**Hand-over after the visit to the wind turbine works**

They store main shafts and hubs in an open yard and fit them in a hall. They want a driverless, battery-powered outdoor carrier. One crane lays a part on it lengthwise, and another lifts it off.

Needs:
- Payload 20 t. The parts are round where they rest, 300 to 800 mm in diameter. The crane sets their centre of mass within 100 mm of the carrier's middle.
- Own mass 13 t. Their yard crane must be able to lift it empty.
- At most 6.7 x 3.8 m in plan. Deck no higher than 1.35 m, so that fitters can reach the slings.
- Turns within an 8 m circle, and drives sideways between racks.
- Laden, it does 25 m/min on the level, climbs 8 % ramps and crosses slab steps of 60 mm under one wheel.
- 24 kW of drive power at 96 V, as in the site specification. One charge lasts an 8 h shift, half of it driving.
- The existing charger gives 200 A through two level contacts. They are 52 mm apart, centred 533 mm above the ground, and meet the carrier's side.
- Outdoors it finds its way by satellite. In the hall there are magnet bars 20 mm under the floor. A radio remote can take over.
- Rain and splashing water: IP54.
- People walk on every side. It must stop before it touches them, and see someone lying down. ISO 3691-4 applies.
- When it fails, it must be towable with nobody underneath.

They and their sister plants would take 12 a year. The works cost should stay under 160 000 euros.

We are a steel fabricator. At this number there is no money for moulds or press tools. The only mill that takes a whole frame is heavily booked, so keep its hours short.

**Design reasoning**

**1. Loads at the ground**

Laden, the carrier is 33 t, or 324 kN. I size the drive for a 10 % ramp, to have some margin over 8 %. That takes 32 kN, plus 6.5 kN of rolling resistance at an assumed 2 %. For braking I take 25 kN on each support, about 0.3 of its load.

**2. Four units of two wheels**

Three two-wheel units would put 5.5 t on each wheel, close to the 6 t rating of a stock 500 x 200 mm polyurethane wheel. Four units put 4.1 t on each. They stand 750 mm to the side and 1628 mm along from the centre. Every unit steers ±120°. It needs 65.3° to turn on the spot and 90° to drive sideways.

**3. The wheels do the steering**

A steering motor on each unit would add four motors and gearboxes. Instead, a unit's two wheels run at different speeds, 290 mm either side of its axis. At rated torque they give 2 x 5.1 kN x 0.29 m = 3.0 kN m. Turning at standstill needs about 2.5 kN m: 2.0 from scrubbing (0.5 x 40.5 kN x 0.05 m per wheel) and 0.5 from rolling. The wheel brakes hold the angle. A geared encoder on the slewing ring reports it, and posts stop the unit at ±125°.

**4. Gearmotors beside the axle**

A gearmotor is about 600 mm long. Two in line with the axle would push the wheels more than a metre apart. So one lies ahead of the axle and one behind, each driving its wheel by chain.
- A 3 kW motor gives 9.55 N m x 63 x 2.5 x 0.85 = 1278 N m at the wheel, or 41 kN from all eight against 39 kN needed.
- The 2400 N m peak asks 960 N m of a 1000 N m reducer. It pulls the duplex 16B chain with 17 kN, against a breaking load of 106 kN.
- The reducer slides in slots to take up chain wear. The chain runs in grease in a closed case.

**5. Springs and a rocker for bad slabs**

Four rigid supports would not share the load on uneven ground. Hydraulic cylinders would, but they bring a pump, hoses and oil. I use four coil springs per unit, 306 N/mm each. The payload sinks the deck 196 kN / (16 x 306 N/mm) = 40 mm, and 25 mm of bump travel remains.

Under the ring, each axle housing rocks ±8° on an 80 mm pin. That takes a step of 2 x 290 x sin 8° = 80 mm.

Four 80 mm posts per unit guide the springs and carry the braking force. About 6 kN m at each root gives 120 MPa. The axle is weakest in its keeper groove, 92 mm in diameter: even with a unit's whole 81 kN on one wheel, 81 kN x 0.22 m gives 233 MPa. Posts, pins and axles are 42CrMo4.

**6. A frame with four open wells**

Two deep side girders of 10 mm plate and hollow sections run past the wheel bays. Cross beams join them. A 400 x 300 x 12 mm beam lies under the load. Even with all 20 t at its middle, 196 kN x 2.96 m / 4 = 145 kN m gives about 90 MPa in S355. Each unit hangs from a 25 mm seat plate under a lift-off hatch.

**7. A V for round parts**

Chocks on a flat deck would need resetting for each diameter. A fixed V with 30° slopes takes 300 to 800 mm untouched, and a part climbs out only above 0.58 g sideways. Each slope carries 113 kN through a rubber pad 1130 mm long. On 380 mm pads, a part set 100 mm off centre would bear on only 3 x (190 - 100) = 270 mm. An emergency stop at 0.25 g moves the load of an 800 mm part another 87 mm, to the edge of such pads, so a long part could tip. At 1130 mm the load stays in the pads' middle third (6 x 187 = 1122 mm). Under the deck, 700 mm below the part's centre, it stands 100 + 0.25 x 700 = 275 mm out, past the edge of the 400 mm beam. The base plate, 1610 mm long, reaches over the cross beams and passes them their share. Two ribs bear each slope between its side plates. Sixteen M24 screws beyond the supports' ends and two pins hold the cradle, so it can be exchanged.

**8. Power and heat**

The 96 V, 500 Ah battery holds 48 kWh. Level driving takes about 4.5 kW and the controls at most 0.7 kW, so the shift uses about 24 kWh. The battery lies low in the middle bay and slides out sideways on forks.

Two 6 kW resistors in the front take ramp energy that a full battery can't. Fans draw 500 m³/h through each, which warms the air by 36 K.

The charging bars sit at 533 mm when the carrier is empty.

**9. Seeing people**

Corner scanners and four 3D cameras look around. Two multi-layer scanners, in opposite corners with their heads below the skirt, cover all four sides near the ground. Their lower layers find a person lying down. The brakes give 80 kN, so a stop from 0.5 m/s on the level takes about 50 mm of the 0.7 m field, and the rest covers reaction time. Contact edges run all round for docking, when speed is held to 0.1 m/s. The low scanners stay live there, with short fields that leave out only the dock itself. Stops act through two channels.

A magnet sensor hangs on each rocker, 105 mm above the floor, so payload doesn't change its distance.

**10. When it is dead**

A lock pin within reach of each side door drops into the yoke and holds the unit straight. A pendant plugged into the tail frees the brakes while its button is held.

**11. Cables**

They drop from two deck cabinets, lie on shelves and pass bushed holes. The motor and encoder cables make one free turn round each steering axis.

**Making twelve a year without tooling**

- Frame, deck, cradle: S355 plate cut by laser or plasma, and sawn tube, welded. Only the spring-cup seats need the large mill.
- Skins, hatches, cabinets: S235 sheet, laser-cut, then bent or rolled. Shims under the skin screws take up weld distortion.
- Yokes, housings, spring plates: plasma- or laser-cut, welded, then faced and bored.
- Hubs, sleeves, cups, posts, axles: turned. Posts and rocker pins are also hardened and ground.
- Sprockets: C45, turned, with milled and hardened teeth.
- Bought: motors, reducers, chains, wheels, rings, bearings, battery, switchgear, sensors, contact edges.

**Assembly, and the way back in**

1. Weld the frame, mill the cup seats, drill for the skins, paint.
2. Build each housing, yoke and spring plate, then join them with gearmotors, hubs, chains and wheels.
3. Raise each unit with its springs. Drop the posts in from above and bolt them.
4. Fit the servo drives on the seats and slide in the battery.
5. Bolt on the ends, cradle and wired cabinets. Pull the cables.
6. Plug in the side edges, and close panels, doors and hatches.

Drives are reached under the hatches, and rear scanners through the tail doors.

**Check against the brief**

- Payload 20 t: to be tested. Set 100 mm off centre and braked at 0.25 g, the load stands 100 + 87 = 187 mm from the middle, within the pads' middle third (1130 / 6 = 188 mm), but by 1 mm only. At the 25 kN per unit that I size for, 0.31 g, it stands 207 mm out; it then bears on 3 x (565 - 207) = 1074 mm and doesn't tip. This holds only for parts that are round over the pads' whole length; a shorter seat could still let one tip. The parts' round length, and the room for slings beside the pads, must be checked. Diameters 300 to 800 mm: met, as they touch 75 to 200 mm from the middle, and the pads run from 50 to 440 mm.
- Own mass 13 t: missed. The pieces add up to an estimated 15.4 t, 0.7 t of it through the long pads. Wheels then carry 4.4 t each, within rating. The units' loads rise by 7 %: turning at standstill takes 2.7 of the 3.0 kN m (5.6 at peak torque), and the axle's 233 MPa become 250. The deck sits up to 24 kN / (16 x 306 N/mm) = 5 mm lower, which leaves 20 mm of bump travel. The yard crane handles 20 t parts, so I ask the works to accept this and the long pads.
- Crane lift: to be checked by weighing, as the cranks will add to the estimated 15.4 t. Four 8 t rings are rated 16.8 t together with legs up to 45° from plumb, empty only.
- Plan: met, 6052 x 3444 mm over the contact edges. Deck: met, 1223 mm.
- Turning circle: met, under 6.9 m. Sideways driving: met, at 90° of ±120°.
- Speed: met, 30 m/min. Ramp: met; with the extra own mass, 8 % needs 35 of the 41 kN. Step: missed at a square edge. The rocker takes 80 mm, but lifting a wheel over 60 mm takes 43.4 kN x 0.162 m = 7.0 kN m about the edge. Its motor gives 2.4 kN m at peak, and a push from the other units would turn this one. Such edges need wedges no steeper than the 8 % ramps; can the works lay them?
- Drive power: met, 8 x 3 = 24 kW at 96 V. Shift: met on the level, with about half the charge left. Climbing 8 % draws about 24 kW, so time on ramps, cold and ageing must still be worked in.
- Charger: met only empty, with the bars 52 mm apart and 533 mm up, once packing under the springs makes up for the extra own mass. Laden, the bars sit 40 mm too low; will the works always unload it first?
- Magnet bars: met, 125 mm away in a 50 to 150 mm range. Satellite and radio: receivers fitted, reception to be tested.
- IP54: missed at the braking resistors, whose grids stand in open air ducts; they need sealed, sheathed elements. The rest is to be tested. The cabinets have gaskets; other devices in the open bays are IP65 or better.
- Stopping for people, ISO 3691-4: to be tested and assessed. Missed while docking: the low scanners' short fields must still be worked out and tested, and in the gap that they leave at the dock, the contact edges stop the carrier only once they touch. The edges also start 335 mm up, above someone lying down. A guard must close that gap.
- Towing: met with the units straight, and then only in a straight line. A unit that stands turned must first be jogged, or jacked clear and swung by hand, which puts someone underneath: a miss. Each ring needs a pinion cranked from the side door with that unit's brakes freed, geared with some to spare over 2.7 kN m plus the gearmotors' drag, and tried out laden. It must lock itself, to hold a unit turned for towing round a bend, and come out of mesh for driving, or the wheels couldn't steer.
- Cost: not costed; quotes and shop hours must be added up against the 160 000 euros. Wheel steering, stock wheels and tool-free sheet work serve it.

Still open: the ring's rating under 87 kN and 25 kN x 0.62 m = 16 kN m, or 25 kN m with all 87 kN on one wheel, friction in the post guides, estimated at 0.4 of the braking force, and fatigue at the axle's square keeper groove, as the 250 MPa leave out the notch.

**What holds up the release**

The guard, the cranks, the sealed resistors and the spring packing aren't in the model that follows. They, the docking fields and the costing hold up its release, and so do the questions to the works until each gets a yes.

design.py (build123d, millimetres) builds the pieces and their assembly, and ends with product, the parts list, where each made piece names the folder of its shop programs. Its other words: bodies: what moves as one, the first standing still; joins: how the copies of a body hold; joints: a tree, each at 0 in the pose drawn; stops: copies that meet at the end of a range; couples: gears, screws, belts and cables; rolls: how it runs on the floor; springs: their two ends; cables: drawn only; order: each copy with the way it comes from, and how far; show: about six seconds of the product at work; along: threaded on before the wire is fixed; carries: the load of its use; yearly: how many are made in a year; spec: the ratings, loads, sizes and flows of such a product; drives: what moves each axis; tools: tool points with their payload. Part 1 of 5:

FILE: design.py
"""Outdoor carrier for wind turbine parts: 20 t in a V cradle, on four sprung units that steer by their wheels.

x runs across, y along (the bowed front is at -y), z up. Pieces of the rear end are drawn like those of the front and turned round.
"""

from functools import cache
from math import acos, asin, atan2, cos, degrees, hypot, pi, radians, sin, sqrt, tan

from build123d import *


# Body
LENGTH, HALF_W, DECK_Z, SKIRT_Z = 6052, 1700, 1223, 335
DECK_T, SKIN, BEND_R = 10, 4, 4  # thicknesses
SEAM, FIT_UP, BOND = 6, 0.1, 0.1  # between panels, at a weld, under glue
SHIM = 4  # under each skin screw, picked from 0 to 8 to suit the welded frame
SLIT_W, SLIT_BRIDGE = 3, 12  # the rear panels' level seam is a slit between bridges
CORNER_R, BOW_R, BOW = 100, 9400, 8
RIM_W, RIM_EDGE, DECK_INSET = 56, 8, 60  # the rim's edge is bevelled, not rounded
FASCIA_TIP, NOSE_TIP, CAP_TIP, TAIL_TIP = 2955, 2995, 2840, 2875
MID_SEAM_Y, END_SEAM_Y, KINK_Y = 810, 2190, 2392
FASCIA_Z, FASCIA_KINK_Z, CAP_Z, TAIL_Z = 765, 1065, 1110, 1010
NOSE_Z, NOSE_HALF, RECESS_Z, RECESS_Y, RECESS_WALL_W = 690, 1310, 535, 2510, 140
FRAME_Z, SKIN_X = DECK_Z - DECK_T, HALF_W - SKIN
HATCH_X0, HATCH_X1, HATCH_Y, HATCH_L, HATCH_GAP, HATCH_T, HATCH_SINK = 100, 1515, 1665, 1560, 9, 6, 18
HATCH_X, HATCH_W = (HATCH_X0 + HATCH_X1) / 2, HATCH_X1 - HATCH_X0
HAND_SLOT, HAND_SLOTS = (220, 48), [(0, -520), (0, 520)]
HAND_CUP, HAND_CUP_T, HATCH_RIBS = (260, 90, 40), 3, [(0, -200), (0, 200)]
FOAM_T, FOAM_W, FOAM_GAP = 6, 20, 4  # gaskets are squeezed by a third, down to a steel stop
DOOR_Y, DOOR_Z, DOOR_W, DOOR_H, DOOR_GAP = 1765, 718, 550, 386, 10
TAPPED_T = 6  # plates that take M5 and M6 threads
DOOR_SCREWS = [(x, y) for x in (-245, 245) for y in (-163, 163)]
PORT_Y, PORT_Z, PORT_W, PORT_H = 1040, 533, 440, 256
CONTACT_W, CONTACT_H, CONTACT_SCREWS = 340, 132, [(-194, 0), (194, 0)]
PORT_SCREWS = [(-170, 106), (170, 106)]
SIGN_Z, SIGN_SIDE = 765, 200
GRILLE_ANGLE, GRILLE_TOP, SLOT_W, SLOT_PITCH, SLOT_TOP = 2.5, 1112, 46, 97.5, 1080
SLOT_LENGTHS = (145, 138, 130, 122, 113, 104, 95)
AIR_SLIT, SCREEN_PITCH = 10, 15  # three slits behind each slot let the resistors' air out
INTAKE_Y, INTAKE_L, INTAKE_PITCH, INTAKE_COUNT = 2550, 140, 24, 64  # slits in the fascia's soffit let it in
VENT_ANGLE, VENT_Z, VENT_W, VENT_H, VENT_D, VENT_PITCH = 4.5, 548, 910, 156, 64, 126
INSERT_GAP = 8
LAMP_Z, LENS_H, LENS_T, LENS_START, LENS_END_Y, LAMP_ALONG = 980, 140, 6, 35, 2620, 175
LAMP_WINDOW, LAMP_SCREWS = (120, 60), [(-80, 0), (80, 0)]
TAIL_LAMPS, RECOVERY_Z = [(-820, 700), (820, 700)], 700
TAIL_DOORS = [(1290, 665), (-1290, 665)]  # a rear scanner is unscrewed, lowered and taken out through the door beside it
STOP_Y, STOP_Z, WELL_D, WELL_DEPTH, PANEL_HOLE = 2370, 975, 125, 40, 22.5
ANTENNA_X, ANTENNA_Y, ANTENNA_H, ANTENNA_STUD = 1565, 2700, 370, 16
DECK_PLUG_X, DECK_PLUG_Y = 960, 2650
# The socket under each deck plug takes an 8 t swivel ring, to lift or tow by. With legs up to 45 degrees from plumb, the four are rated 16.8 t; the carrier is lifted empty.
# Its block stands on end and is welded to the end beam from flange to flange, so that a slanting leg doesn't bend the beam's wall.
LIFTING_BLOCK, LIFTING_THREAD, DECK_PLUG_L = (80, 100, 240), 36, 30
LIFTING_THREAD_L, SOCKET_DRAIN_DOWN = 80, 100
BLOCK_ROOM = 15  # the tail's plates stand this far off the rear blocks, clear of their welds
NOSE_POST_X, NOSE_POST_Y, NOSE_POST_D = 820, 2835, 20
FRONT_SCANNER, REAR_SCANNER, REAR_SCANNER_Z = (1480, -2700), (1560, -2710), 890
SCANNER_SCREWS = [(-55, -55), (55, 55)]
SCANNER_PLATE, SCANNER_PLATE_SCREWS, SCANNER_PASS_D = 230, [(x, y) for x in (-95, 95) for y in (-95, 95)], 224
# Only a low scanner's head stands below the skirt. Laden, it clears the foot of an 18 % ramp by 60 mm, more than the bumper does.
LOW_SCANNER, LOW_SCANNER_Z, LOW_SCANNER_H, LOW_SCANNER_SCREWS = (-1400, -2520), 435, 160, [(0, -40), (0, 40)]
SCANNER_BRACKET, BRACKET_BOLTS = (120, 140, 70), [(-40, 50), (40, 50)]
BUMPER_OUT, STRIP_OUT = (LENGTH - NOSE_TIP - TAIL_TIP) / 2, 22
BUMPER_ROWS = [(0, 0.6), (10, 0.9), (26, 1), (48, 0.8), (68, 0.15)]  # height, share of the stand-out
BUMPER_SEAM_X, BUMPER_SEAM_Y = 1550, KINK_Y + SEAM / 2
CORNER_LEAD_Y, LEAD_HOLE = 2560, 14
# A side edge has an M12 socket on its back near each end. Its plugs pass through the panel into the bottom chord, where the links lie with their slack.
EDGE_PLUG_IN, EDGE_PLUG_Z, EDGE_SOCKET_L, EDGE_PLUG_L, EDGE_PLUG_HOLE, CHORD_HOLE = 170, 376, 16, 45, 20, 32
MID_PLUG_Y, LONG_PLUG_YS = MID_SEAM_Y - EDGE_PLUG_IN, (MID_SEAM_Y + EDGE_PLUG_IN, KINK_Y - EDGE_PLUG_IN)
EDGE_SCREW_Z, EDGE_SCREW_ANGLES, EDGE_SCREW_XS = 365, (-7, -2.5, 2.5, 7), (-1150, -400, 400, 1150)

# Frame: tubes are width, height, wall
TOP_CHORD, BOTTOM_CHORD, CROSS_BEAM, CRADLE_BEAM = (200, 250, 8), (200, 100, 8), (200, 250, 8), (400, 300, 12)
WEB_T = 10
CHORD_X = SKIN_X - SHIM
BAY_X = CHORD_X - TOP_CHORD[0] - WEB_T
SPINE, SEAT_TUBE, FLOOR_TUBE = (300, 100, 8), (100, 180, 8), (100, 100, 8)
TOP_CHORD_Y, MID_BEAM_Y, END_BEAM_Y, MID_WALL_Y, END_WALL_Y = 2280, 830, 2500, 915, 2440
FRAME_LOW_Z, FLOOR_T, VENT_HOLE = 345, 8, 7
BEAM_LOW_Z, FLOOR_Z = FRAME_Z - CROSS_BEAM[1], FRAME_LOW_Z + FLOOR_TUBE[1] + FLOOR_T
BEAM_FACE_Y, BAY_L = END_BEAM_Y + CROSS_BEAM[0] / 2, END_BEAM_Y - MID_BEAM_Y - CROSS_BEAM[0]
FLOOR_TUBE_Y = MID_WALL_Y - WEB_T - FLOOR_TUBE[0] / 2
BAR_L = MID_BEAM_Y - CROSS_BEAM[0] / 2 - CRADLE_BEAM[0] / 2
BAR_Y = (CRADLE_BEAM[0] + BAR_L) / 2
BATTERY_WINDOW = (1300, 405)
SHELF_Z, SHELF_Y, CROSS_SHELF_W, LONG_SHELF_W = 885, 480, 400, 200
LONG_SHELF_L, SHELF_BUSH_Y = END_WALL_Y - WEB_T - MID_WALL_Y, 2290
LONG_SHELF_Y = MID_WALL_Y + LONG_SHELF_L / 2
DECK_RIB_XS, JACK_X = (-750, 0, 750), 1400
HIGH_SCREW_Z, LOW_SCREW_Z = 1140, 422
MID_SCREW_YS, HIGH_SCREW_YS, LOW_SCREW_YS = (-700, 700), (900, 2080), (PORT_Y - 170, PORT_Y + 170, 2300)
END_HIGH_SCREW, END_LOW_SCREW, TAIL_HIGH_SCREW = (2240, 1160), (2418, LOW_SCREW_Z), (2250, 1078)
FLANGE_HALF, FLANGE_XS, NUT_BAR = 1200, (-1050, -450, 450, 1050), (2200, 30, 10)
WALL_FLANGE, BEAM_FLANGE = (70, 42), (48, 30)  # height, and that of its holes
WALL_BOLT_ZS = (SKIRT_Z + WALL_FLANGE[1], NOSE_Z - WALL_FLANGE[1], FASCIA_Z + WALL_FLANGE[1])
BEAM_BOLT_ZS = (TAIL_Z - SKIN + BEAM_FLANGE[1], CAP_Z + SKIN - BEAM_FLANGE[1])
WALL_BUSH_D, DECK_BUSH_D, SMALL_BUSH_D = 90, 160, 50
BUSH_Z, END_BUSH_X, END_BUSH_LOW_Z = 905, 250, 560
END_BUSHES = [(s * END_BUSH_X, z) for z in (BUSH_Z, END_BUSH_LOW_Z) for s in (1, -1)]
END_BOX_Z, HORN_Z, DECK_BUSH_X = 720, 450, 1300
CHEEK_HOLE, HAND_HOLE_D, HAND_HOLE_IN = (-2600, 440), 140, 130

# Cradle
BASE_W, BASE_L, BASE_T = 2180, 1610, 30
BASE_Z = DECK_Z + BASE_T
SUPPORT_W, SUPPORT_T, SUPPORT_Z, TOE_X, FACE_X, BACK_X = 1130, 20, 1970, 50, 450, 1085  # a load 187 off centre stays in the pads' middle third
SLOPE, PAD_TOE_Z, PAD_T = 30, 1481, 20
SLOPE_Z = PAD_TOE_Z - PAD_T / cos(radians(SLOPE))
SLOPE_L = (FACE_X - TOE_X) / cos(radians(SLOPE)) - SUPPORT_T * tan(radians(SLOPE)) - FIT_UP
GUSSET_X, GUSSET_T, GUSSET_L, GUSSET_H, GUSSET_TOE, GUSSET_HOLE = 770, 40, 230, 692, 95, (100, 206, 100)
CRADLE_BOLT_XS, CRADLE_BOLT_YS = (-968, -340, 340, 968), (615, 695)
CRADLE_BOLTS = [(x, s * y) for s in (1, -1) for x in CRADLE_BOLT_XS for y in CRADLE_BOLT_YS]
DOWELS, DOWEL_D, DOWEL_HOLE, DOWEL_LAND = [(-600, 0), (600, 0)], 25, 25.5, 8  # the second pin is a diamond pin, and allows 1 mm of error in the pitch

# Cabinets, drawn as the right one
CAB_X0, CAB_X1, CAB_HALF, CAB_Z1, CAB_T, PLINTH = 1110, 1652, 725, 1990, 3, (60, 40, 3)
CAB_Z0, LID_LIP = DECK_Z + PLINTH[1], 5
CONSOLE_X, CONSOLE_HALF, CONSOLE_ANGLE, CONSOLE_LIP_Z = 1270, 500, 10, 1900
CAB_DOOR_Z, CAB_DOOR_H, CAB_WINDOW, DOOR_STANDOFF_D = 1582, 626, (900, 520), 8.7
CAB_DOOR_SCREWS = [(x, y) for x in (-480, -240, 0, 240, 480) for y in (-295, 295)] + [(-480, 0), (480, 0)]
PULLS = [(-415, 0), (415, 0)]
PLINTH_XS, PLINTH_Y, CAB_BOLT_XS = (1165, 1575), 660, (1240, 1430)
ISOLATOR_AT, BUTTON_AT, PILOT_AT, SCREEN_AT = (232, 335), (120, 120), (215, 125), (222, -250)
RESET_AT, START_AT, BLANK_AT, BLANK, BLANK_GAP = (120, 215), (215, 215), (185, -260), (290, 420), 3
ISOLATOR_D, ISOLATOR_DEPTH, SCREEN_SCREWS = 72, 90, [(-65, -80), (65, 80)]
CAMERA_X, CAMERA_Z, CAMERA_SCREWS = 1330, 1830, [(-40, 0), (40, 0)]
PANEL_Z, PANEL_W, PANEL_H, RAIL, RAIL_Y = 1590, 960, 540, 25, 455  # mounting plate on two square bars
PANEL_X = CAB_X0 + CAB_T + RAIL + TAPPED_T
# On the mounting plates: place, then width, height, depth
POWER_GEAR = {
    "Main fuse": ([(-380, -20)], (60, 180, 70)),
    "Tap fuses": ([(-365, 170)], (70, 90, 60)),
    "Contactor": ([(-200, 160), (-30, 160)], (100, 110, 100)),
    "Precharge unit": ([(130, 170)], (100, 70, 50)),
    "Converter": ([(320, 150)], (180, 130, 70)),
    "Fuse block": ([(40, -170)], (560, 70, 70)),
}
CONTROL_GEAR = {
    "Vehicle PLC": ([(-310, 170)], (200, 110, 90)),
    "Safety controller": ([(-80, 170)], (130, 110, 110)),
    "Ethernet switch": ([(80, 170)], (60, 110, 100)),
    "Radio receiver": ([(215, 170)], (110, 110, 60)),
    "Inertial unit": ([(365, 170)], (70, 70, 40)),
    "Navigation computer": ([(-280, -20)], (260, 130, 80)),
    "Satellite receiver": ([(310, -20)], (130, 110, 50)),
    "Terminal strip": ([(0, -200)], (800, 50, 50)),
}
EAR, TERMINAL_DEPTH, COOLED = 12, 5, ("Converter", "Navigation computer", "Precharge unit")
BUSBARS, BUSBAR, INSULATOR_H = [(20, 20), (20, -50)], (480, 40, 8), 40
BUSBAR_FEET, BUSBAR_TERMINALS = [(-220, 0), (220, 0)], [(-120, 0), (120, 0)]
SHROUD_AT, SHROUD, PILLAR_H, SHROUD_PILLARS = (20, -15), (560, 150, 4), 68, [(x, y) for x in (-262, 262) for y in (-55, 55)]
BOARD_AT, BOARD, STANDOFF_L = (40, -20), (160, 100, 1.6), 14
BOARD_HOLES, BOARD_TERMINALS = [(x, y) for x in (-74, 0, 74) for y in (-44, 44)], [(x, -40) for x in (-52, -22, 22, 52)]
BATTERY, BATTERY_BOLTS = (1100, 800, 380), [(x, y) for x in (-450, 450) for y in (-340, 340)]
FORK_POCKET, FORK_Y, GUIDE_T, GUIDE_PLAY, BATTERY_HOLE = (160, 60), 200, 20, 1, 16
# A braking resistor stands behind each grille. Its two fans blow 500 m3/h of outside air through it and out of the grille: 6 kW warm that by 36 K.
RESISTOR, RESISTOR_SETBACK, RESISTOR_SCREWS = (700, 340, 240), 30, [(x, y) for x in (-300, 300) for y in (50, 190)]
OUTLET, OUTLET_Z, COLLAR_GAP, CHOPPER = (660, 170), 1008, 0.5, (100, 130, 50)
FAN_D, FAN_T, FAN_BORE, FAN_SCREWS, FANS_AT = 172, 51, 146, [(0, -81), (0, 81)], [(-170, 100), (170, 100)]
DRIVE, IO_BOX, STRIP_SENSOR, HORN = (150, 230, 75), (200, 90, 50), (200, 50, 25), (110, 110, 100)
SOCKET_L, DRIVE_SOCKET_Z, DRIVE_SOCKET_X, IO_PORT_XS, IO_PORT_Y = 14, 38, 48, (28, 48, 68, 88), 25

# Drive unit, about its steering axis
UNIT_X, UNIT_Y = 750, 1628
WHEEL_R, WHEEL_W, WHEEL_X, TYRE_T = 250, 200, 290, 30
ROCKER_Z, ROCKER_RANGE, STEER_STOP, STEER_LIMIT, REBOUND, BUMP = 430, 8, 125, 120, 15, 65  # the rocker takes a step of 80 under one wheel
PLATE_T, YOKE_Z, RING_H, RING_STEP = 25, 568, 56, 10
SPRING_PLATE_T, SPIGOT_H, SPIGOT_PLAY = 35, 5, 0.2  # the ring's seats are milled after welding, and a spigot stays on each
RING_BORE, RING_RACE, RING_SEAT_D, CARRIAGE_BORE = 430, 528, 540, 400
RING_Z = YOKE_Z + PLATE_T
CARRIAGE_Z = RING_Z + RING_H
SPRING_Z, SEAT_Z, RAW_Z = CARRIAGE_Z + SPRING_PLATE_T, FRAME_Z - SEAT_TUBE[1], CARRIAGE_Z - SPIGOT_H
SEAT_TUBE_X, SEAT_SIZE, SEAT_BORE, CARRIAGE_W, POST_AT = 490, (1140, 880), 300, 880, 320
POSTS = [(x, y) for x in (-POST_AT, POST_AT) for y in (-POST_AT, POST_AT)]
HATCH_SCREW_Y = 600
HATCH_SCREWS = [(UNIT_X + s * SEAT_TUBE_X - HATCH_X, y) for s in (-1, 1) for y in (-HATCH_SCREW_Y, HATCH_SCREW_Y)]
DRIVES_AT, IO_BOX_AT, TIE_BAR, TIE_BAR_Y = [(-110, -300), (110, -300)], (0, 300), (340, 30, 8), 35  # the bar leaves the drives' sockets 200 of room for their plugs
SPRING_L = SEAT_Z - PLATE_T - SPRING_Z
SPRING_WIRE, SPRING_D, SPRING_COILS, SPRING_FREE = 28, 188, 5, SPRING_L + 20
# A unit's 25 kN of braking force puts 6 kN m on each post: 120 MPa at its root. Two lined bushes 223 apart keep the friction near 0.4 of the force.
POST_D, POST_GRIP, SLEEVE_D, FLANGE_D, FLANGE_T, FLANGE_PCD, SPOT_D, SPOT_DEPTH = 80, 140, 120, 190, 25, 156, 200, 3
GUIDE_BUSH_D, GUIDE_BUSH_L, WIPER_D, WIPER_L, WIPER_SEAT = 85, 40, 90, 7, 8
BUFFER_H, WASHER_T, CUP_SPIGOT, CUP_FLOOR = 30, 12, 10, 15
SLEEVE_Z, CUP_Z = CARRIAGE_Z - FLANGE_T, SEAT_Z - PLATE_T - CUP_SPIGOT
SLEEVE_H, CUP_FLANGE, CUP_H = CUP_Z - BUFFER_H - BUMP - SLEEVE_Z, SEAT_Z - SPOT_DEPTH - CUP_Z, POST_GRIP + CUP_FLOOR
POST_Z = SLEEVE_Z - REBOUND
POST_L = CUP_Z + POST_GRIP - POST_Z
MODULE, RING_TEETH, PINION_TEETH, BACKLASH, OUTER_PCD, INNER_PCD, RING_SCREWS = 5, 128, 20, 0.4, 582, 476, 12
ENCODER_Y, ENCODER_PCD, BRACKET_SCREWS = MODULE * (RING_TEETH + PINION_TEETH) / 2, 48, [(-60, 0), (60, 0)]
PINION_Z, PINION_HUB, PINION_W = RAW_Z - 39, 14, 13
EAR_ANGLE, EAR_W, EAR_TIP, STOP_R, STOP_POST_D, LIMIT_R, YOKE_R, YOKE_BUSH = 22, 80, 390, 360, 40, 382, 315, (-116, 140)
STOP_ANGLE = STEER_STOP + degrees(asin((EAR_W + STOP_POST_D) / 2 / STOP_R))
LIMIT_ANGLE = STEER_LIMIT + degrees(asin(EAR_W / 2 / LIMIT_R))
# For towing, a pin drops through the spring plate into the yoke's ear and locks the unit straight. One wheel skidding puts 8 kN m on the lock: 240 MPa in the pin.
LOCK_R, LOCK_D, EAR_HOLE, LOCK_GAP, LOCK_STROKE, LOCK_HEAD_H = 354, 40, 41, 8, 35, 15
LOCK_BLOCK, INDEX_H, INDEX_THREAD_L, INDEX_TIP = (85, 70, 70), 54, 26, 8
LOCK_Z, INDEX_X = RING_Z + LOCK_GAP, LOCK_BLOCK[0] - LOCK_BLOCK[1] / 2
LOCK_L = SPRING_Z + LOCK_BLOCK[2] + LOCK_STROKE - LOCK_Z
HOUSING_X, END_Y, END_T, END_HALF, COLLAR_T, SIDE_HALF, LOCK_HOLE, LOCK_DEPTH = 50, 61, 47, 70, 4, 95, 17.5, 26
# The rocker's stop faces land flat on the yoke plate, 138 from the pin: a unit's whole 81 kN on one wheel presses them with 39 MPa.
STOP_FACE_XS, WING_ROOT, WING_TIP, END_TOP = (130, 182), 15, 75, 108
END_PLATE, FACED_HALF, WING_HOLES = 50, 100, [(-150, 85), (150, 85)]  # the wings keep the plate's thickness, and their holes hold it on the mill
END_PLAY, GREASE_HOLE = 0.3, 5  # each side; the housing's ends and the yoke's cheeks are faced after welding
CHEEK_Y, CHEEK_T, CHEEK_HALF = END_Y + END_T + COLLAR_T + END_PLAY, 47, 70  # the chain cases swing 5 clear of the cheeks' plasma-cut edges
PIN_SCREWS, KEEPER_SCREW, KEEPER_T = [(0, -20), (0, 20)], (0, -55), 10
SIDE_FACE_X, PIN_D, BUSH_SEAT, AXLE_D, SPIGOT_SLOT, POST_THREAD_L, CENTRE_HOLE = HOUSING_X + PLATE_T, 80, 95, 100, 160.5, 42, 8
# Chain and sprockets: ISO 606 16B-2
PITCH, ROLLER, ROW_W, ROW_PITCH, CHAIN_W = 25.4, 15.88, 15.8, 31.9, 66
BIG_TEETH, SMALL_TEETH, BIG_TIP, SMALL_TIP, BIG_WRAP, SMALL_WRAP, SPAN_LINKS = 35, 14, 294, 125, 20, 6, 14
BIG_R, SMALL_R = (PITCH / 2 / sin(pi / teeth) for teeth in (BIG_TEETH, SMALL_TEETH))
LEAVE = pi * SMALL_WRAP / SMALL_TEETH
CENTRES = sqrt((SPAN_LINKS * PITCH) ** 2 - ((BIG_R - SMALL_R) * sin(LEAVE)) ** 2) + (BIG_R - SMALL_R) * cos(LEAVE)
SPROCKET_X1 = 155
SPROCKET_X0 = SPROCKET_X1 - ROW_PITCH - ROW_W
REDUCER_RATIO, REDUCER_W, REDUCER_FLANGE, REDUCER_PCD, MOTOR_PCD, MOTOR_X, KEY_W, SHAFT_WASHER_T = 63, 180, 30, 215, 145, -180, 16, 8
SLACKEN, TAKE_UP = 3, 23  # the reducer's travel: it takes up 3.3 % of wear in the chain
SLOT_X, SLOT_HALF, NUT_PLATE = CENTRES + (TAKE_UP - SLACKEN) / 2, (TAKE_UP + SLACKEN) / 2, (226, 184, 12)
POWER_PLUG_X, FEEDBACK_PLUG_X, PLUG_H = -280, -370, 100
# The chain runs in grease, in a case whose flanges are set in sealant
GUARD_R, GUARD_END, GUARD_HALF, GUARD_CORNER, GUARD_RIM, GUARD_FLAT = 158, 508, 115, 25, 20, 166
GUARD_T, GUARD_FLANGE_T, GUARD_FACE, GUARD_PLUG = 2, 3, 180, (290, 70)
GUARD_X = SIDE_FACE_X + TAPPED_T
BAND_X = GUARD_X + GUARD_FLANGE_T
BACK_SCREWS = [(x, s * y) for x, y in ((-97, 55), (440, 106)) for s in (-1, 1)]
CLAMP_HOLES = [(140, -78), (140, 78)]  # they hold the plate on the mill
SIDE_END, SIDE_WIDE, HANGER_SCREW_ZS, SENSOR_Z = 530, 145, (200, 270), 130  # the strip sensor rides 105 above the ground: it clears the foot of an 18 % ramp
JACK_BLOCK, JACK_BLOCK_X, JACK_SCREW_X, JACK_SCREW_L = (30, 40, 35), 235, 32.5, 90
HUB_PCD, HUB_FLANGE_D, CAP_PCD, WEB_X, WEB_W, CAP_X, CAP_T = 215, 250, 158, 190, 25, 375, 8  # the cap's spigot stays 9 from the bearing's cup
CUP_BACK_XS, BEARING_T = (205, 330), 35.25  # tapered roller bearings 32216
AXLE_SHOULDER, AXLE_HALF, SEAL_X = CUP_BACK_XS[0] - BEARING_T, 385, 140
AXLE_KEEPER_T, AXLE_SCREWS = 8, [(-62, -22), (-62, 22)]
KEEPER_SEAT_D, KEEPER_X = 174, SIDE_FACE_X - 3  # the two seats are milled to their distance after welding
AXLE_GROOVE = (92, KEEPER_X - 0.6, KEEPER_X + AXLE_KEEPER_T + 0.2)
CAP_GROOVE = (135.9, CAP_X - 6, CAP_X - 2.7)  # O-ring 135 x 2.5, squeezed by a fifth
GREASE_GROOVE = (83, -END_T / 2 - 2, -END_T / 2 + 2)

# Turned pieces: (diameter, from, to) outside, then inside
HUB = [(179.95, 135, SPROCKET_X1), (HUB_FLANGE_D, SPROCKET_X1, WEB_X), (179.95, WEB_X, WEB_X + WEB_W), (178, WEB_X + WEB_W, CAP_X)], [(139.92, 135, CUP_BACK_XS[0]), (126, *CUP_BACK_XS), (139.92, CUP_BACK_XS[1], CAP_X)]
HUB_CAP = [(139.85, CAP_X - 8, CAP_X), (176, CAP_X, CAP_X + CAP_T), (130, CAP_X + CAP_T, 395)], [(114, CAP_X - 8, 389), (0, 389, 395)]
AXLE_END = [(79.98, AXLE_SHOULDER, 359), (72, 359, 364), (75, 364, AXLE_HALF)]
AXLE = [(d, -b, -a) for d, a, b in AXLE_END[::-1]] + [(AXLE_D - 0.03, -AXLE_SHOULDER, AXLE_SHOULDER)] + AXLE_END, []
BIG_BLANK = [(BIG_TIP, SPROCKET_X0, SPROCKET_X0 + ROW_W), (252, SPROCKET_X0 + ROW_W, SPROCKET_X1 - ROW_W), (BIG_TIP, SPROCKET_X1 - ROW_W, SPROCKET_X1)], [(180, SPROCKET_X0, SPROCKET_X1)]
SMALL_BLANK = [(82, 77, SPROCKET_X0), (SMALL_TIP, SPROCKET_X0, SPROCKET_X0 + ROW_W), (82, SPROCKET_X0 + ROW_W, SPROCKET_X1 - ROW_W), (SMALL_TIP, SPROCKET_X1 - ROW_W, SPROCKET_X1)], [(55, 77, SPROCKET_X1)]
ROCKER_PIN = [(PIN_D - 0.06, -CHEEK_Y - CHEEK_T, CHEEK_Y + CHEEK_T)], []
ROCKER_BUSH = [(BUSH_SEAT + 0.09, -END_T + 1, 0), (120, 0, COLLAR_T)], [(PIN_D + 0.1, -END_T + 1, COLLAR_T)]  # the bore closes by 0.08 when pressed in
GUIDE_SLEEVE = [(FLANGE_D, 0, FLANGE_T), (SLEEVE_D - SPIGOT_PLAY, FLANGE_T, SLEEVE_H)], [(WIPER_D, 0, WIPER_SEAT), (GUIDE_BUSH_D, WIPER_SEAT, SLEEVE_H - WIPER_SEAT), (WIPER_D, SLEEVE_H - WIPER_SEAT, SLEEVE_H)]
GUIDE_POST = [(POST_D - 0.1, 0, POST_L - POST_GRIP), (POST_D + 0.06, POST_L - POST_GRIP, POST_L)], []
# A cup floats 0.25 in the seat, and is tightened once its post stands in the sleeve
SPRING_CUP = [(SLEEVE_D - 0.5, 0, CUP_FLANGE), (FLANGE_D, CUP_FLANGE, CUP_FLANGE + FLANGE_T), (SLEEVE_D, CUP_FLANGE + FLANGE_T, CUP_H)], [(POST_D, 0, POST_GRIP), (0, POST_GRIP, CUP_H)]
STOP_WELL = [(WELL_D + 10, -WELL_DEPTH, 0)], [(PANEL_HOLE, -WELL_DEPTH, SKIN - WELL_DEPTH), (WELL_D, SKIN - WELL_DEPTH, 0)]
LOCK_PIN = [(LOCK_D - 0.3, 0, LOCK_L), (50, LOCK_L, LOCK_L + LOCK_HEAD_H)], []
LOCK_GROOVES = [(31.5, z - INDEX_TIP / 2 - 0.5, z + INDEX_TIP / 2) for z in (SPRING_Z + INDEX_H - LOCK_Z + drop for drop in (0, LOCK_STROKE))]  # parked, locked
PINION_BLANK = [(30, 0, PINION_HUB), (MODULE * (PINION_TEETH + 2), PINION_HUB, PINION_HUB + PINION_W)], [(10, 0, PINION_HUB + PINION_W)]

THREAD_PITCH = {3: 0.5, 4: 0.7, 5: 0.8, 6: 1, 8: 1.25, 10: 1.5, 12: 1.75, 16: 2, 20: 2.5, 24: 3, 36: 4}
CLEAR = {3: 3.4, 4: 4.5, 5: 5.5, 6: 6.6, 8: 9, 10: 11, 12: 13.5, 16: 17.5, 20: 22, 24: 26}
UP, DOWN = (Align.CENTER, Align.CENTER, Align.MIN), (Align.CENTER, Align.CENTER, Align.MAX)


# ---------------------------------------------------------------- sketches and features


def polar(r, angle):
    return r * cos(radians(angle)), r * sin(radians(angle))


def pcd(d, count, start=0):
    return [polar(d / 2, start + 360 * i / count) for i in range(count)]


def moved(points, by):
    return [(x + by[0], y + by[1]) for x, y in points]


def ears(size):
    """The two fixing holes of a bought device."""
    return [(side * (size[0] / 2 + EAR), 0) for side in (-1, 1)]


def outline(*corners):
    """A face through corners; a third number rounds that corner."""
    with BuildSketch() as face:
        Polygon(*[corner[:2] for corner in corners], align=None)
        for x, y, *radius in corners:
            if radius:
                fillet(face.vertices().sort_by_distance((x, y, 0))[0], radius[0])
    return face.sketch


def bent(points, t, radii=BEND_R):
    """Section of a bent sheet, t thick on the left of points, with these inner radii."""
    points = [Vector(p) for p in points]
    radii = radii if isinstance(radii, tuple) else (radii,) * len(points)
    lefts = [Vector(a.Y - b.Y, b.X - a.X).normalized() for a, b in zip(points, points[1:])]
    near, far = [tuple(points[0])[:2]], [tuple(points[0] + lefts[0] * t)[:2]]
    for p, a, b, r in zip(points[1:-1], lefts, lefts[1:], radii):
        q, turns_left = p + (a + b) * (t / (1 + a.dot(b))), a.cross(b).Z > 0
        near.append((p.X, p.Y, r + t if turns_left else r))
        far.append((q.X, q.Y, r if turns_left else r + t))
    return outline(*near, tuple(points[-1])[:2], tuple(points[-1] + lefts[-1] * t)[:2], *far[::-1])


def flank(steps, edge, side):
    """(radius, z) along a stepped shaft (side 1) or bore (side -1), with a lead-in on each corner that stands out."""
    points = []
    for i, (d, start, end) in enumerate(steps):
        for z, way, other in ((start, 1, i - 1), (end, -1, i + 1)):
            rise = side * (d - steps[other][0]) / 2 if 0 <= other < len(steps) else edge
            cut = min(edge, rise) if d else 0
            points += [(d / 2 - side * cut, z), (d / 2, z + way * cut)][::way] if cut > 0 else [(d / 2, z)]
    return [p for p, before in zip(points, [(-1, 0)] + points) if hypot(p[0] - before[0], p[1] - before[1]) > 1e-6]


def half_section(outside, inside=(), edge=1):
    bore = flank(inside, edge, -1) if inside else [(0, outside[0][1]), (0, outside[-1][2])]
    return Plane.XZ * outline(*flank(outside, edge, 1), *bore[::-1])


def drill(plane, points, d, depth):
    """Holes from a plane into the piece in hand."""
    with Locations(plane * Pos(0, 0, 0.5)), Locations(*points):
        Cylinder(d / 2, depth + 0.5, align=DOWN, mode=Mode.SUBTRACT)


def groove(d, low, high, to):
    """A groove about z in the piece in hand, from its floor at diameter d out or in to that diameter."""
    revolve(Plane.XZ * outline((d / 2, low), (to / 2, low), (to / 2, high), (d / 2, high)), mode=Mode.SUBTRACT)


def drill_point(plane, points, d):
    with Locations(plane), Locations(*points):
        Cone(0, d / 2, d / 2 / tan(radians(59)), align=DOWN, mode=Mode.SUBTRACT)


def blind_tap(plane, points, d, depth):
    """Blind threads, drilled three pitches deeper."""
    core, deep = d - THREAD_PITCH[d], depth + 3 * THREAD_PITCH[d]
    drill(plane, points, d, depth)
    drill(plane, points, core, deep)
    drill_point(plane * top(-deep), points, core)


def lead_in(plane, d):
    """A chamfer of 1 mm at the mouth of a bore."""
    with Locations(plane):
        Cone(d / 2, d / 2 + 1, 1, align=DOWN, mode=Mode.SUBTRACT)


def holes(points, d):
    """Round holes in the sketch in hand."""
    with Locations(*points):
        Circle(d / 2, mode=Mode.SUBTRACT)


def top(z):
    return Pos(0, 0, z)


def under(z):
    return Pos(0, 0, z) * Rot(180, 0, 0)


def flank_at(x):
    """The plane that looks to +x there; its axes are y and z."""
    return Pos(x, 0, 0) * Plane.YZ.location


def front_at(y):
    """The plane that looks to -y there; its axes are x and z."""
    return Pos(0, y, 0) * Plane.XZ.location


def round_bow(tip, angle):
    """A turn about the centre of the bowed front."""
    return Pos(0, BOW_R - tip, 0) * Rot(0, 0, angle) * Pos(0, tip - BOW_R, 0)


def on_bow(tip, angle):
    """The plane that touches the bowed front at that angle."""
    return round_bow(tip, angle) * front_at(-tip)


def bow_y(tip, bow, inset, x):
    """y on the flat between bow and corner."""
    return BOW_R - tip - (BOW_R - inset - x * sin(radians(bow))) / cos(radians(bow))


def along_flat(bow, x):
    return (x - BOW_R * sin(radians(bow))) / cos(radians(bow))


def plan(tip, bow, inset, back):
    """Plan of one end, inset from its skin and cut off at y = -back: side, corner, flat, bow."""
    x, r = HALF_W - CORNER_R, CORNER_R - inset
    y = bow_y(tip, bow, CORNER_R, x)
    down, out = polar(r, bow)
    deep, wide = polar(BOW_R - inset, bow)
    with BuildSketch() as face:
        with BuildLine():
            Line((-x - r, -back), (x + r, -back))
            for s in (1, -1):
                Line((s * (x + r), -back), (s * (x + r), y))
                RadiusArc((s * (x + r), y), (s * (x + out), y - down), s * r)
            if bow:
                for s in (1, -1):
                    Line((s * (x + out), y - down), (s * wide, BOW_R - tip - deep))
                ThreePointArc((-wide, BOW_R - tip - deep), (0, inset - tip), (wide, BOW_R - tip - deep))
            else:
                Line((-x, y - r), (x, y - r))
        make_face()
    return face.sketch


def band(tip, bow, width, back):
    with BuildSketch() as face:
        add(plan(tip, bow, 0, back))
        add(plan(tip, bow, width, back - 1), mode=Mode.SUBTRACT)
    return face.sketch


def seam_line(kink_z, shift, way):
    """The kinked seam between a side panel and an end, from the top down, as (y, z)."""
    return [(way * (y + shift), z) for y, z in ((END_SEAM_Y, DECK_Z + 1), (END_SEAM_Y, kink_z), (KINK_Y, FASCIA_Z), (KINK_Y, SKIRT_Z - 1))]


def spur_teeth(count, backlash=0):
    """Involute teeth of 20 degrees, one of them on +x."""
    pitch = MODULE * count / 2
    base, root, tip = pitch * cos(radians(20)), pitch - 1.25 * MODULE, pitch + MODULE
    roll = lambda r: tan(acos(base / r)) - acos(base / r)
    half = lambda r: degrees((pi * MODULE / 2 - backlash) / 2 / pitch + roll(pitch) - roll(max(r, base)))
    foot, step, blend = max(base, root), 360 / count, 0.5 * MODULE * (base > root)
    toe = half(foot) + degrees(blend / (root + blend))
    with BuildLine() as tooth:
        for s in (-1, 1):
            ThreePointArc(*[polar(r, s * half(r)) for r in (foot, (2 * foot + tip) / 3, tip)])
            if blend:
                Line(polar(root + blend, s * half(foot)), polar(foot, s * half(foot)))
                RadiusArc(polar(root + blend, s * half(foot)), polar(root, s * toe), s * blend)
        RadiusArc(polar(tip, -half(tip)), polar(tip, half(tip)), -tip)
        RadiusArc(polar(root, toe), polar(root, step - toe), -root)
    return Face(Wire([edge.rotate(Axis.Z, i * step) for i in range(count) for edge in tooth.edges()]))


def gap_form(teeth):
    """ISO 606 tooth gap: radius and half angle of the roller seat, radius of the flank, and the angle that the flank runs on."""
    flank_r = round(0.12 * ROLLER * (teeth + 2))
    return 8.1, 65 - 45 / teeth, flank_r, degrees(13 / flank_r)


def tooth_gap(teeth):
    """One gap, about its roller, open to +x."""
    seat_r, seat, flank_r, run = gap_form(teeth)
    centre = Vector(polar(seat_r + flank_r, 180 - seat))
    side = [centre + Vector(polar(flank_r, share * run - seat)) for share in (0, 0.5, 1)]
    other = [Vector(p.X, -p.Y) for p in side]
    with BuildSketch() as face:
        with BuildLine():
            ThreePointArc(side[0], (-seat_r, 0), other[0])
            ThreePointArc(*side)
            ThreePointArc(*other)
            Line(side[2], other[2])
        make_face()
    return face.sketch


CONSOLE = Pos(CONSOLE_X + 0.8, 0, CAB_Z1) * Rot(0, CONSOLE_ANGLE, 0)
YOKE_SCREWS, CARRIAGE_SCREWS = pcd(OUTER_PCD, RING_SCREWS, 15), pcd(INNER_PCD, RING_SCREWS, 15)
STOP_POSTS = [polar(STOP_R, EAR_ANGLE + s * STOP_ANGLE) for s in (1, -1)]
LIMIT_SWITCHES, LOCK_AT = [polar(LIMIT_R, EAR_ANGLE + s * LIMIT_ANGLE) for s in (1, -1)], polar(LOCK_R, EAR_ANGLE)
FLANGE_SCREWS, ENCODER_SCREWS = pcd(FLANGE_PCD, 4, 45), pcd(ENCODER_PCD, 3, 90)
WHEEL_SCREWS, SPROCKET_SCREWS, CAP_SCREWS = pcd(HUB_PCD, 6), pcd(HUB_PCD, 6, 30), pcd(CAP_PCD, 3)
REDUCER_SCREWS, MOTOR_SCREWS = pcd(REDUCER_PCD, 4, 45), pcd(MOTOR_PCD, 4, 45)
GUIDE_SCREWS = [p for post in POSTS for p in moved(FLANGE_SCREWS, post)]
PLATE_DRAINS, YOKE_DRAINS = [(s * x, t * y) for x, y in ((400, 170), (170, 400)) for s in (1, -1) for t in (1, -1)], pcd(400, 4)  # they hold the plates on the mill too
YOKE_BUSHES = [YOKE_BUSH, (-YOKE_BUSH[0], -YOKE_BUSH[1])]
MID_BUSHES = [(x, BUSH_Z) for x in (-UNIT_X, 0, UNIT_X)]
DECK_BUSHES = [(DECK_BUSH_X, s * SHELF_Y) for s in (-1, 1)]
CAB_BOLTS = [(x, s * PLINTH_Y) for s in (-1, 1) for x in CAB_BOLT_XS]


def four(x, y):
    """Front right, front left, rear left, rear right."""
    return [(x, -y), (-x, -y), (-x, y), (x, y)]


def both_ways(points):
    return [(s * x, y) for x, y in points for s in (-1, 1)]


def and_turned(points):
    return [(s * x, s * y) for s in (1, -1) for x, y in points]


# ---------------------------------------------------------------- frame


def tube(section, length, side_taps=(), top_holes=(), top_d=8):
    """Hollow section along y with its top at z = 0: M8 holes in the +x wall, holes in the top, a drain below."""
    w, h, wall = section
    with BuildPart() as piece:
        with BuildSketch(Plane.XZ), Locations((0, -h / 2)):
            RectangleRounded(w, h, 1.5 * wall)
            RectangleRounded(w - 2 * wall, h - 2 * wall, 0.5 * wall, mode=Mode.SUBTRACT)
        extrude(amount=length / 2, both=True)
        drill(under(-h), [(0, length / 2 - 150)], VENT_HOLE, wall)
        if side_taps:
            drill(flank_at(w / 2), side_taps, 8, wall)
        if top_holes:
            drill(top(0), top_holes, top_d, wall)
    return piece.part


def make_top_chord():
    screws = [(y, HIGH_SCREW_Z) for y in MID_SCREW_YS] + both_ways([(y, HIGH_SCREW_Z) for y in HIGH_SCREW_YS] + [END_HIGH_SCREW, TAIL_HIGH_SCREW])
    return tube(TOP_CHORD, 2 * TOP_CHORD_Y, moved(screws, (0, -FRAME_Z)))


def make_bottom_chord():
    screws = [(y, LOW_SCREW_Z) for y in MID_SCREW_YS] + both_ways([(y, LOW_SCREW_Z) for y in LOW_SCREW_YS] + [END_LOW_SCREW])
    plugs, down = both_ways([(y, EDGE_PLUG_Z) for y in (MID_PLUG_Y, *LONG_PLUG_YS)]), (0, -FRAME_LOW_Z - BOTTOM_CHORD[1])
    with BuildPart() as piece:
        add(tube(BOTTOM_CHORD, 2 * END_WALL_Y, moved(screws, down)))
        drill(flank_at(BOTTOM_CHORD[0] / 2), moved(plugs, down), CHORD_HOLE, BOTTOM_CHORD[2])
    return piece.part


def make_cross_beam():
    return tube(CROSS_BEAM, 2 * BAY_X)


def make_rear_beam():
    return tube(CROSS_BEAM, 2 * BAY_X, [(x, z - FRAME_Z) for z in BEAM_BOLT_ZS for x in FLANGE_XS])


def make_cradle_beam():
    return tube(CRADLE_BEAM, 2 * BAY_X, top_holes=[(y, x) for x, y in DOWELS], top_d=DOWEL_D)


def make_spine():
    return tube(SPINE, BAY_L)


def make_seat_tube():
    return tube(SEAT_TUBE, BAY_L, top_holes=[(0, -HATCH_SCREW_Y), (0, HATCH_SCREW_Y)])


def make_floor_tube():
    return tube(FLOOR_TUBE, 2 * BAY_X)


def make_girder_plate():
    half = [(END_WALL_Y, FRAME_LOW_Z), (END_WALL_Y, BEAM_LOW_Z, 10), (BEAM_FACE_Y, BEAM_LOW_Z), (BEAM_FACE_Y, FRAME_Z)]
    with BuildPart() as piece:
        with BuildSketch():
            add(outline(*half, *[(-y, *rest) for y, *rest in half[::-1]]))
            with Locations((0, FLOOR_Z + BATTERY_WINDOW[1] / 2)):
                RectangleRounded(*BATTERY_WINDOW, 60, mode=Mode.SUBTRACT)
            with Locations((-DOOR_Y, DOOR_Z), (DOOR_Y, DOOR_Z)):
                RectangleRounded(DOOR_W, DOOR_H, 60, mode=Mode.SUBTRACT)
        extrude(amount=WEB_T)
    return piece.part


def bulkhead(bushes, bolts=(), taps=(), small_bolts=()):
    with BuildPart() as piece:
        with BuildSketch():
            with Locations((0, (FRAME_LOW_Z + BEAM_LOW_Z) / 2)):
                Rectangle(2 * BAY_X, BEAM_LOW_Z - FRAME_LOW_Z)
            holes(bushes, WALL_BUSH_D)
            if bolts:
                holes(bolts, CLEAR[10])
                holes(taps, 5)
                holes(small_bolts, CLEAR[6])
        extrude(amount=WEB_T)
    return piece.part


def make_mid_bulkhead():
    return bulkhead(MID_BUSHES)


def make_end_bulkhead():
    devices = moved(ears(IO_BOX), (0, END_BOX_Z)) + moved(ears(HORN), (0, HORN_Z))
    return bulkhead(END_BUSHES, [(x, z) for z in WALL_BOLT_ZS for x in FLANGE_XS], devices, moved(BRACKET_BOLTS, (LOW_SCANNER[0], LOW_SCANNER_Z)))


def make_seat_plate():
    with BuildPart() as piece:
        with BuildSketch():
            RectangleRounded(*SEAT_SIZE, 30)
            holes([(0, 0)], SEAT_BORE)
            holes(POSTS, SLEEVE_D)
            holes(GUIDE_SCREWS, 16)
            holes(PLATE_DRAINS, VENT_HOLE)
        extrude(amount=-PLATE_T)
        drill(top(0), POSTS, SPOT_D, SPOT_DEPTH)
        drill(top(0), [p for at in DRIVES_AT for p in moved(ears(DRIVE), at)] + moved(ears(IO_BOX), IO_BOX_AT), 5, PLATE_T)
    return piece.part


def make_tie_bar():
    """Lies across a seat's bore; the cables that hang into the unit are tied to it."""
    length, high, t = TIE_BAR
    with BuildPart() as piece:
        with BuildSketch():
            Rectangle(length, high, align=(Align.CENTER, Align.MIN))
            with Locations((0, high / 2)), GridLocations(40, 0, 7, 1):
                Circle(5, mode=Mode.SUBTRACT)
        extrude(amount=t / 2, both=True)
    return piece.part


def make_battery_floor():
    with BuildPart() as piece:
        with BuildSketch():
            Rectangle(2 * BAY_X, 2 * (MID_WALL_Y - WEB_T))
            holes(BATTERY_BOLTS, BATTERY_HOLE)
            holes(four(1350, 250), 20)
        extrude(amount=-FLOOR_T)
    return piece.part


def make_battery_guide():
    """Its flared end leads the pack in from the forks, and its toe stops it over the bolt holes."""
    end, side = -BATTERY[0] / 2, BATTERY[1] / 2 + GUIDE_PLAY
    with BuildPart() as piece:
        extrude(outline((end - 40, side - 70), (end, side - 70), (end, side, 8), (750, side), (950, side + 30), (950, side + 45), (end - 40, side + 45)), GUIDE_T / 2, both=True)
    return piece.part


def make_cradle_bar():
    with BuildPart() as piece:
        Box(100, BAR_L, 30, align=DOWN)
        drill(top(0), [(0, y - BAR_Y) for y in CRADLE_BOLT_YS], 24, 30)
    return piece.part


def cable_shelf(width, length):
    """A channel, legs down, with slots for cable ties."""
    with BuildPart() as piece:
        extrude(Plane.XZ * bent([(width / 2, -40), (width / 2, 0), (-width / 2, 0), (-width / 2, -40)], SKIN), length / 2, both=True)
        with BuildSketch(), GridLocations(width - 80, 350, 2, int(length // 350)):
            SlotOverall(30, 8, rotation=90)
        extrude(amount=-SKIN, mode=Mode.SUBTRACT)
    return piece.part


def make_cross_shelf():
    return cable_shelf(CROSS_SHELF_W, 2 * BAY_X)


def make_long_shelf():
    with BuildPart() as piece:
        add(cable_shelf(LONG_SHELF_W, LONG_SHELF_L))
        drill(top(0), [(0, LONG_SHELF_Y - SHELF_BUSH_Y)], SMALL_BUSH_D, SKIN)
    return piece.part


def make_deck_rib():
    with BuildPart() as piece:
        extrude(outline((0, 0), (165, 0), (165, -25), (0, -90)), DECK_T / 2, both=True)
    return piece.part


def make_lifting_block():
    with BuildPart() as piece:
        Box(*LIFTING_BLOCK, align=DOWN)
        drill(Plane.YZ.offset(LIFTING_BLOCK[0] / 2), [(0, -SOCKET_DRAIN_DOWN)], VENT_HOLE, LIFTING_BLOCK[0])
        blind_tap(top(0), [(0, 0)], LIFTING_THREAD, LIFTING_THREAD_L)
    return piece.part


def make_jack_pad():
    with BuildPart() as piece:
        Cylinder(32, DECK_T, align=DOWN)
    return piece.part


def make_deck():
    with BuildPart() as piece:
        with BuildSketch():
            add(plan(FASCIA_TIP, BOW, DECK_INSET, 0))
            add(plan(CAP_TIP, 0, DECK_INSET, 0), rotation=180)
            with Locations(*four(HATCH_X, HATCH_Y)):
                RectangleRounded(HATCH_W, HATCH_L, 12, mode=Mode.SUBTRACT)
            holes(and_turned(DECK_BUSHES), DECK_BUSH_D)
            holes(CRADLE_BOLTS, CLEAR[24])
            holes(DOWELS, DOWEL_D)
            holes(and_turned(CAB_BOLTS) + four(ANTENNA_X, ANTENNA_Y), 10)
            holes(four(DECK_PLUG_X, DECK_PLUG_Y), LIFTING_THREAD)
        extrude(amount=DECK_T)
    return piece.part


# ---------------------------------------------------------------- hatches and side skins


def make_hatch():
    with BuildPart() as piece:
        with BuildSketch():
            RectangleRounded(HATCH_W - 2 * HATCH_GAP, HATCH_L - 2 * HATCH_GAP, 6)
            with Locations(*HAND_SLOTS):
                SlotOverall(*HAND_SLOT, mode=Mode.SUBTRACT)
        extrude(amount=-HATCH_T)
        with Locations(*HATCH_SCREWS):
            CounterSinkHole(CLEAR[8] / 2, HATCH_SINK / 2, counter_sink_angle=90)
    return piece.part


def make_hatch_rib():
    with BuildPart() as piece:
        Box(680, 8, 50, align=DOWN)
    return piece.part


def make_hatch_bearer():
    """Rests on a seat tube: it carries the hatch, and the screws clamp through it."""
    with BuildPart() as piece:
        with BuildSketch():
            Rectangle(60, 2 * HATCH_SCREW_Y + 200)
            holes([(0, -HATCH_SCREW_Y), (0, HATCH_SCREW_Y)], CLEAR[10])
        extrude(amount=-FOAM_GAP)
    return piece.part


def make_hand_cup():
    length, wide, deep = HAND_CUP
    with BuildPart() as piece:
        extrude(Plane.YZ * bent([(-wide / 2, 0), (-wide / 2, -deep), (wide / 2, -deep), (wide / 2, 0)], HAND_CUP_T, HAND_CUP_T), length / 2, both=True)
        drill(under(-deep), [(0, 0)], VENT_HOLE, HAND_CUP_T)  # rain drains into the open wheel bay, beside the seat plate
    return piece.part

def make_cup_end():
    with BuildPart() as piece:
        Box(HAND_CUP[1], HAND_CUP[2], HATCH_T, align=(Align.CENTER, Align.MAX, Align.MIN))
    return piece.part


def gasket(wide, long):
    """Closed-cell EPDM foam round an opening, as thick as it is before it is squeezed."""
    with BuildPart() as piece:
        with BuildSketch():
            RectangleRounded(wide + 2 * FOAM_W, long + 2 * FOAM_W, FOAM_W + 10)
            RectangleRounded(wide, long, 10, mode=Mode.SUBTRACT)
        extrude(amount=FOAM_T)
    return piece.part


def make_hatch_gasket():
    inset = 2 * (HATCH_GAP + 1 + FOAM_W)
    return gasket(HATCH_W - inset, HATCH_L - inset)


def triangle(inset):
    half, r = SIGN_SIDE / 2 - inset * sqrt(3), 20 - inset
    return outline((-half, inset, r), (half, inset, r), (0, inset + half * sqrt(3), r))


def side_panel(edge, screws, plug_ys):
    """A skin of the right side with its top turned in; edge is its outline as (y, z)."""
    with BuildPart() as piece:
        extrude(Plane.XZ * bent([(HALF_W, SKIRT_Z), (HALF_W, DECK_Z), (HALF_W - RIM_W, DECK_Z)], SKIN, 2 * BEND_R), END_WALL_Y, both=True)
        extrude(Plane.YZ * outline(*edge), HALF_W + 1, dir=(1, 0, 0), mode=Mode.INTERSECT)
        drill(flank_at(HALF_W), screws, CLEAR[8], SKIN)
        drill(flank_at(HALF_W), [(y, EDGE_PLUG_Z) for y in plug_ys], EDGE_PLUG_HOLE, SKIN)
    return piece.part


MID_SCREWS = [(y, z) for y in MID_SCREW_YS for z in (HIGH_SCREW_Z, LOW_SCREW_Z)]
END_SCREWS = [(y, HIGH_SCREW_Z) for y in HIGH_SCREW_YS] + [(y, LOW_SCREW_Z) for y in LOW_SCREW_YS]


def make_middle_panel():
    y = MID_SEAM_Y - SEAM / 2
    return side_panel([(-y, SKIRT_Z - 1), (y, SKIRT_Z - 1), (y, DECK_Z + 1), (-y, DECK_Z + 1)], MID_SCREWS, (-MID_PLUG_Y, MID_PLUG_Y))


def end_panel(way, kink_z, slit=False, port=False):
    y = way * (MID_SEAM_Y + SEAM / 2)
    with BuildPart() as piece:
        add(side_panel([(y, DECK_Z + 1), *seam_line(kink_z, -SEAM / 2, way), (y, SKIRT_Z - 1)], [(way * a, z) for a, z in END_SCREWS], [way * a for a in LONG_PLUG_YS]))
        with BuildSketch(flank_at(HALF_W)):
            with Locations((way * DOOR_Y, DOOR_Z)):
                add(door_opening())
            if slit:
                start, end = abs(y), END_SEAM_Y + (KINK_Y - END_SEAM_Y) * (kink_z - TAIL_Z) / (kink_z - FASCIA_Z) - SEAM / 2
                pitch = (end - start - SLIT_BRIDGE) / 2
                with Locations((way * (start + end) / 2, TAIL_Z)), GridLocations(pitch, 0, 2, 1):
                    Rectangle(pitch - SLIT_BRIDGE, SLIT_W)
            if port:
                with Locations((PORT_Y - 10, PORT_Z + SEAM / 2)):
                    Rectangle(PORT_W + 20 + 2 * SEAM, PORT_H + SEAM + 2)
                with Locations((PORT_Y, SIGN_Z)):
                    add(triangle(0))
        extrude(amount=-SKIN, mode=Mode.SUBTRACT)
    return piece.part


def make_front_right_panel():
    return end_panel(-1, FASCIA_KINK_Z)


def make_front_left_panel():
    return end_panel(1, FASCIA_KINK_Z)


def make_rear_right_panel():
    return end_panel(1, CAP_Z - SEAM, slit=True, port=True)


def make_rear_left_panel():
    return end_panel(-1, CAP_Z - SEAM, slit=True)


def door_opening():
    with BuildSketch() as face:
        RectangleRounded(DOOR_W, DOOR_H, 8)
    return face.sketch


def make_service_door():
    with BuildPart() as piece:
        with BuildSketch():
            RectangleRounded(DOOR_W - 2 * DOOR_GAP, DOOR_H - 2 * DOOR_GAP, 4)
            holes(DOOR_SCREWS, CLEAR[6])
        extrude(amount=SKIN)
    return piece.part


def make_door_frame():
    with BuildPart() as piece:
        with BuildSketch():
            RectangleRounded(DOOR_W + 50, DOOR_H + 50, 20)
            RectangleRounded(DOOR_W - 90, DOOR_H - 90, 30, mode=Mode.SUBTRACT)
            holes(DOOR_SCREWS, 6)
        extrude(amount=-TAPPED_T)
    return piece.part


def make_port_plate():
    with BuildPart() as piece:
        with BuildSketch():
            RectangleRounded(PORT_W, PORT_H, 4)
            RectangleRounded(CONTACT_W, CONTACT_H, 15, mode=Mode.SUBTRACT)
            holes(CONTACT_SCREWS + PORT_SCREWS, CLEAR[6])
            holes([(y - PORT_Y, LOW_SCREW_Z - PORT_Z) for y in LOW_SCREW_YS[:2]], CLEAR[8])
        extrude(amount=SKIN)
    return piece.part


def make_port_strip():
    with BuildPart() as piece:
        with BuildSketch():
            with Locations((0, PORT_H / 2)):
                RectangleRounded(PORT_W - 4, 76, 5)
            holes(PORT_SCREWS, 6)
        extrude(amount=-TAPPED_T)
    return piece.part


def make_warning_lens():
    """The blank of a warning sign; it has no lamp."""
    with BuildPart() as piece:
        extrude(triangle(10), SKIN)
    return piece.part


def make_lens_seat():
    with BuildPart() as piece:
        extrude(triangle(-15), -SKIN)
    return piece.part


def bumper_section(out):
    with BuildSketch() as face:
        with BuildLine():
            curve = Spline(*[(out * share, z) for z, share in BUMPER_ROWS])
            Polyline(curve @ 1, (0, BUMPER_ROWS[-1][0]), (0, 0), curve @ 0)
        make_face()
    return face.sketch


# ---------------------------------------------------------------- front and rear ends


def end_skin(tip, bow, low, high, kink_z, side_screws):
    """A wall rolled round one end, from seam to seam."""
    with BuildPart() as piece:
        extrude(top(low) * band(tip, bow, SKIN, END_SEAM_Y), high - low)
        extrude(Plane.YZ * outline(*seam_line(kink_z, SEAM / 2, -1), (-LENGTH, SKIRT_Z - 1), (-LENGTH, DECK_Z + 1)), HALF_W + 1, both=True, mode=Mode.INTERSECT)
        for x in (HALF_W, -SKIN_X):
            drill(flank_at(x), [(-y, z) for y, z in side_screws], CLEAR[8], SKIN)
            if low < EDGE_SCREW_Z:
                drill(flank_at(x), [(-CORNER_LEAD_Y, EDGE_SCREW_Z)], LEAD_HOLE, SKIN)
            if low < STOP_Z < high:
                drill(flank_at(x), [(-STOP_Y, STOP_Z)], WELL_D, SKIN)
    return piece.part


def lamp_window(plane):
    with Locations(plane):
        add(lamp_boss(0, 2 * SKIN, True), mode=Mode.SUBTRACT)
    drill(plane, LAMP_SCREWS, CLEAR[6], SKIN)


def lamp_boss(play, height, both=False):
    with BuildPart() as boss:
        with BuildSketch():
            RectangleRounded(LAMP_WINDOW[0] - play, LAMP_WINDOW[1] - play, 15)
        extrude(amount=height, both=both)
    return boss.part


def grille_outline(side, grow):
    corners = [(-358 - grow, GRILLE_TOP + grow, 20 + grow), (-358 - grow, 886 - grow, 20 + grow), (40, 908 - grow, 2000), (372 + grow, 956 - grow, 72 + grow), (372 + grow, GRILLE_TOP + grow, 72 + grow)]
    return outline(*[(side * x, z, r) for x, z, r in corners])


def grille_slots(side, width, abreast=1):
    with BuildSketch() as face:
        for i, length in enumerate(SLOT_LENGTHS):
            with Locations((side * (i - 3) * SLOT_PITCH, SLOT_TOP - length / 2)), GridLocations(SCREEN_PITCH, 0, abreast, 1):
                SlotOverall(length, width, rotation=90)
    return face.sketch


def bow_shell(tip, inset, low, high, half_angle, middle=0):
    """A plate rolled to the bow, its outer face inset behind the skin's."""
    with BuildPart() as piece:
        section = Plane.YZ * outline((inset - tip, low), (inset + SKIN - tip, low), (inset + SKIN - tip, high), (inset - tip, high))
        revolve(round_bow(tip, middle - half_angle) * section, Axis((0, BOW_R - tip, 0), (0, 0, 1)), 2 * half_angle)
    return piece.part


CORNER_LAMPS = [on_bow(FASCIA_TIP, s * BOW) * Pos(s * LAMP_ALONG, LAMP_Z) for s in (1, -1)]
REAR_LAMPS = [front_at(-TAIL_TIP) * Pos(*at) for at in TAIL_LAMPS]
RESISTORS = [on_bow(FASCIA_TIP, s * GRILLE_ANGLE) * Pos(0, FASCIA_Z + SKIN, -RESISTOR_SETBACK) for s in (1, -1)]
RESISTOR_FEET = [Pos(x, 0, -y) * Rot(90, 0, 0) for x, y in RESISTOR_SCREWS]
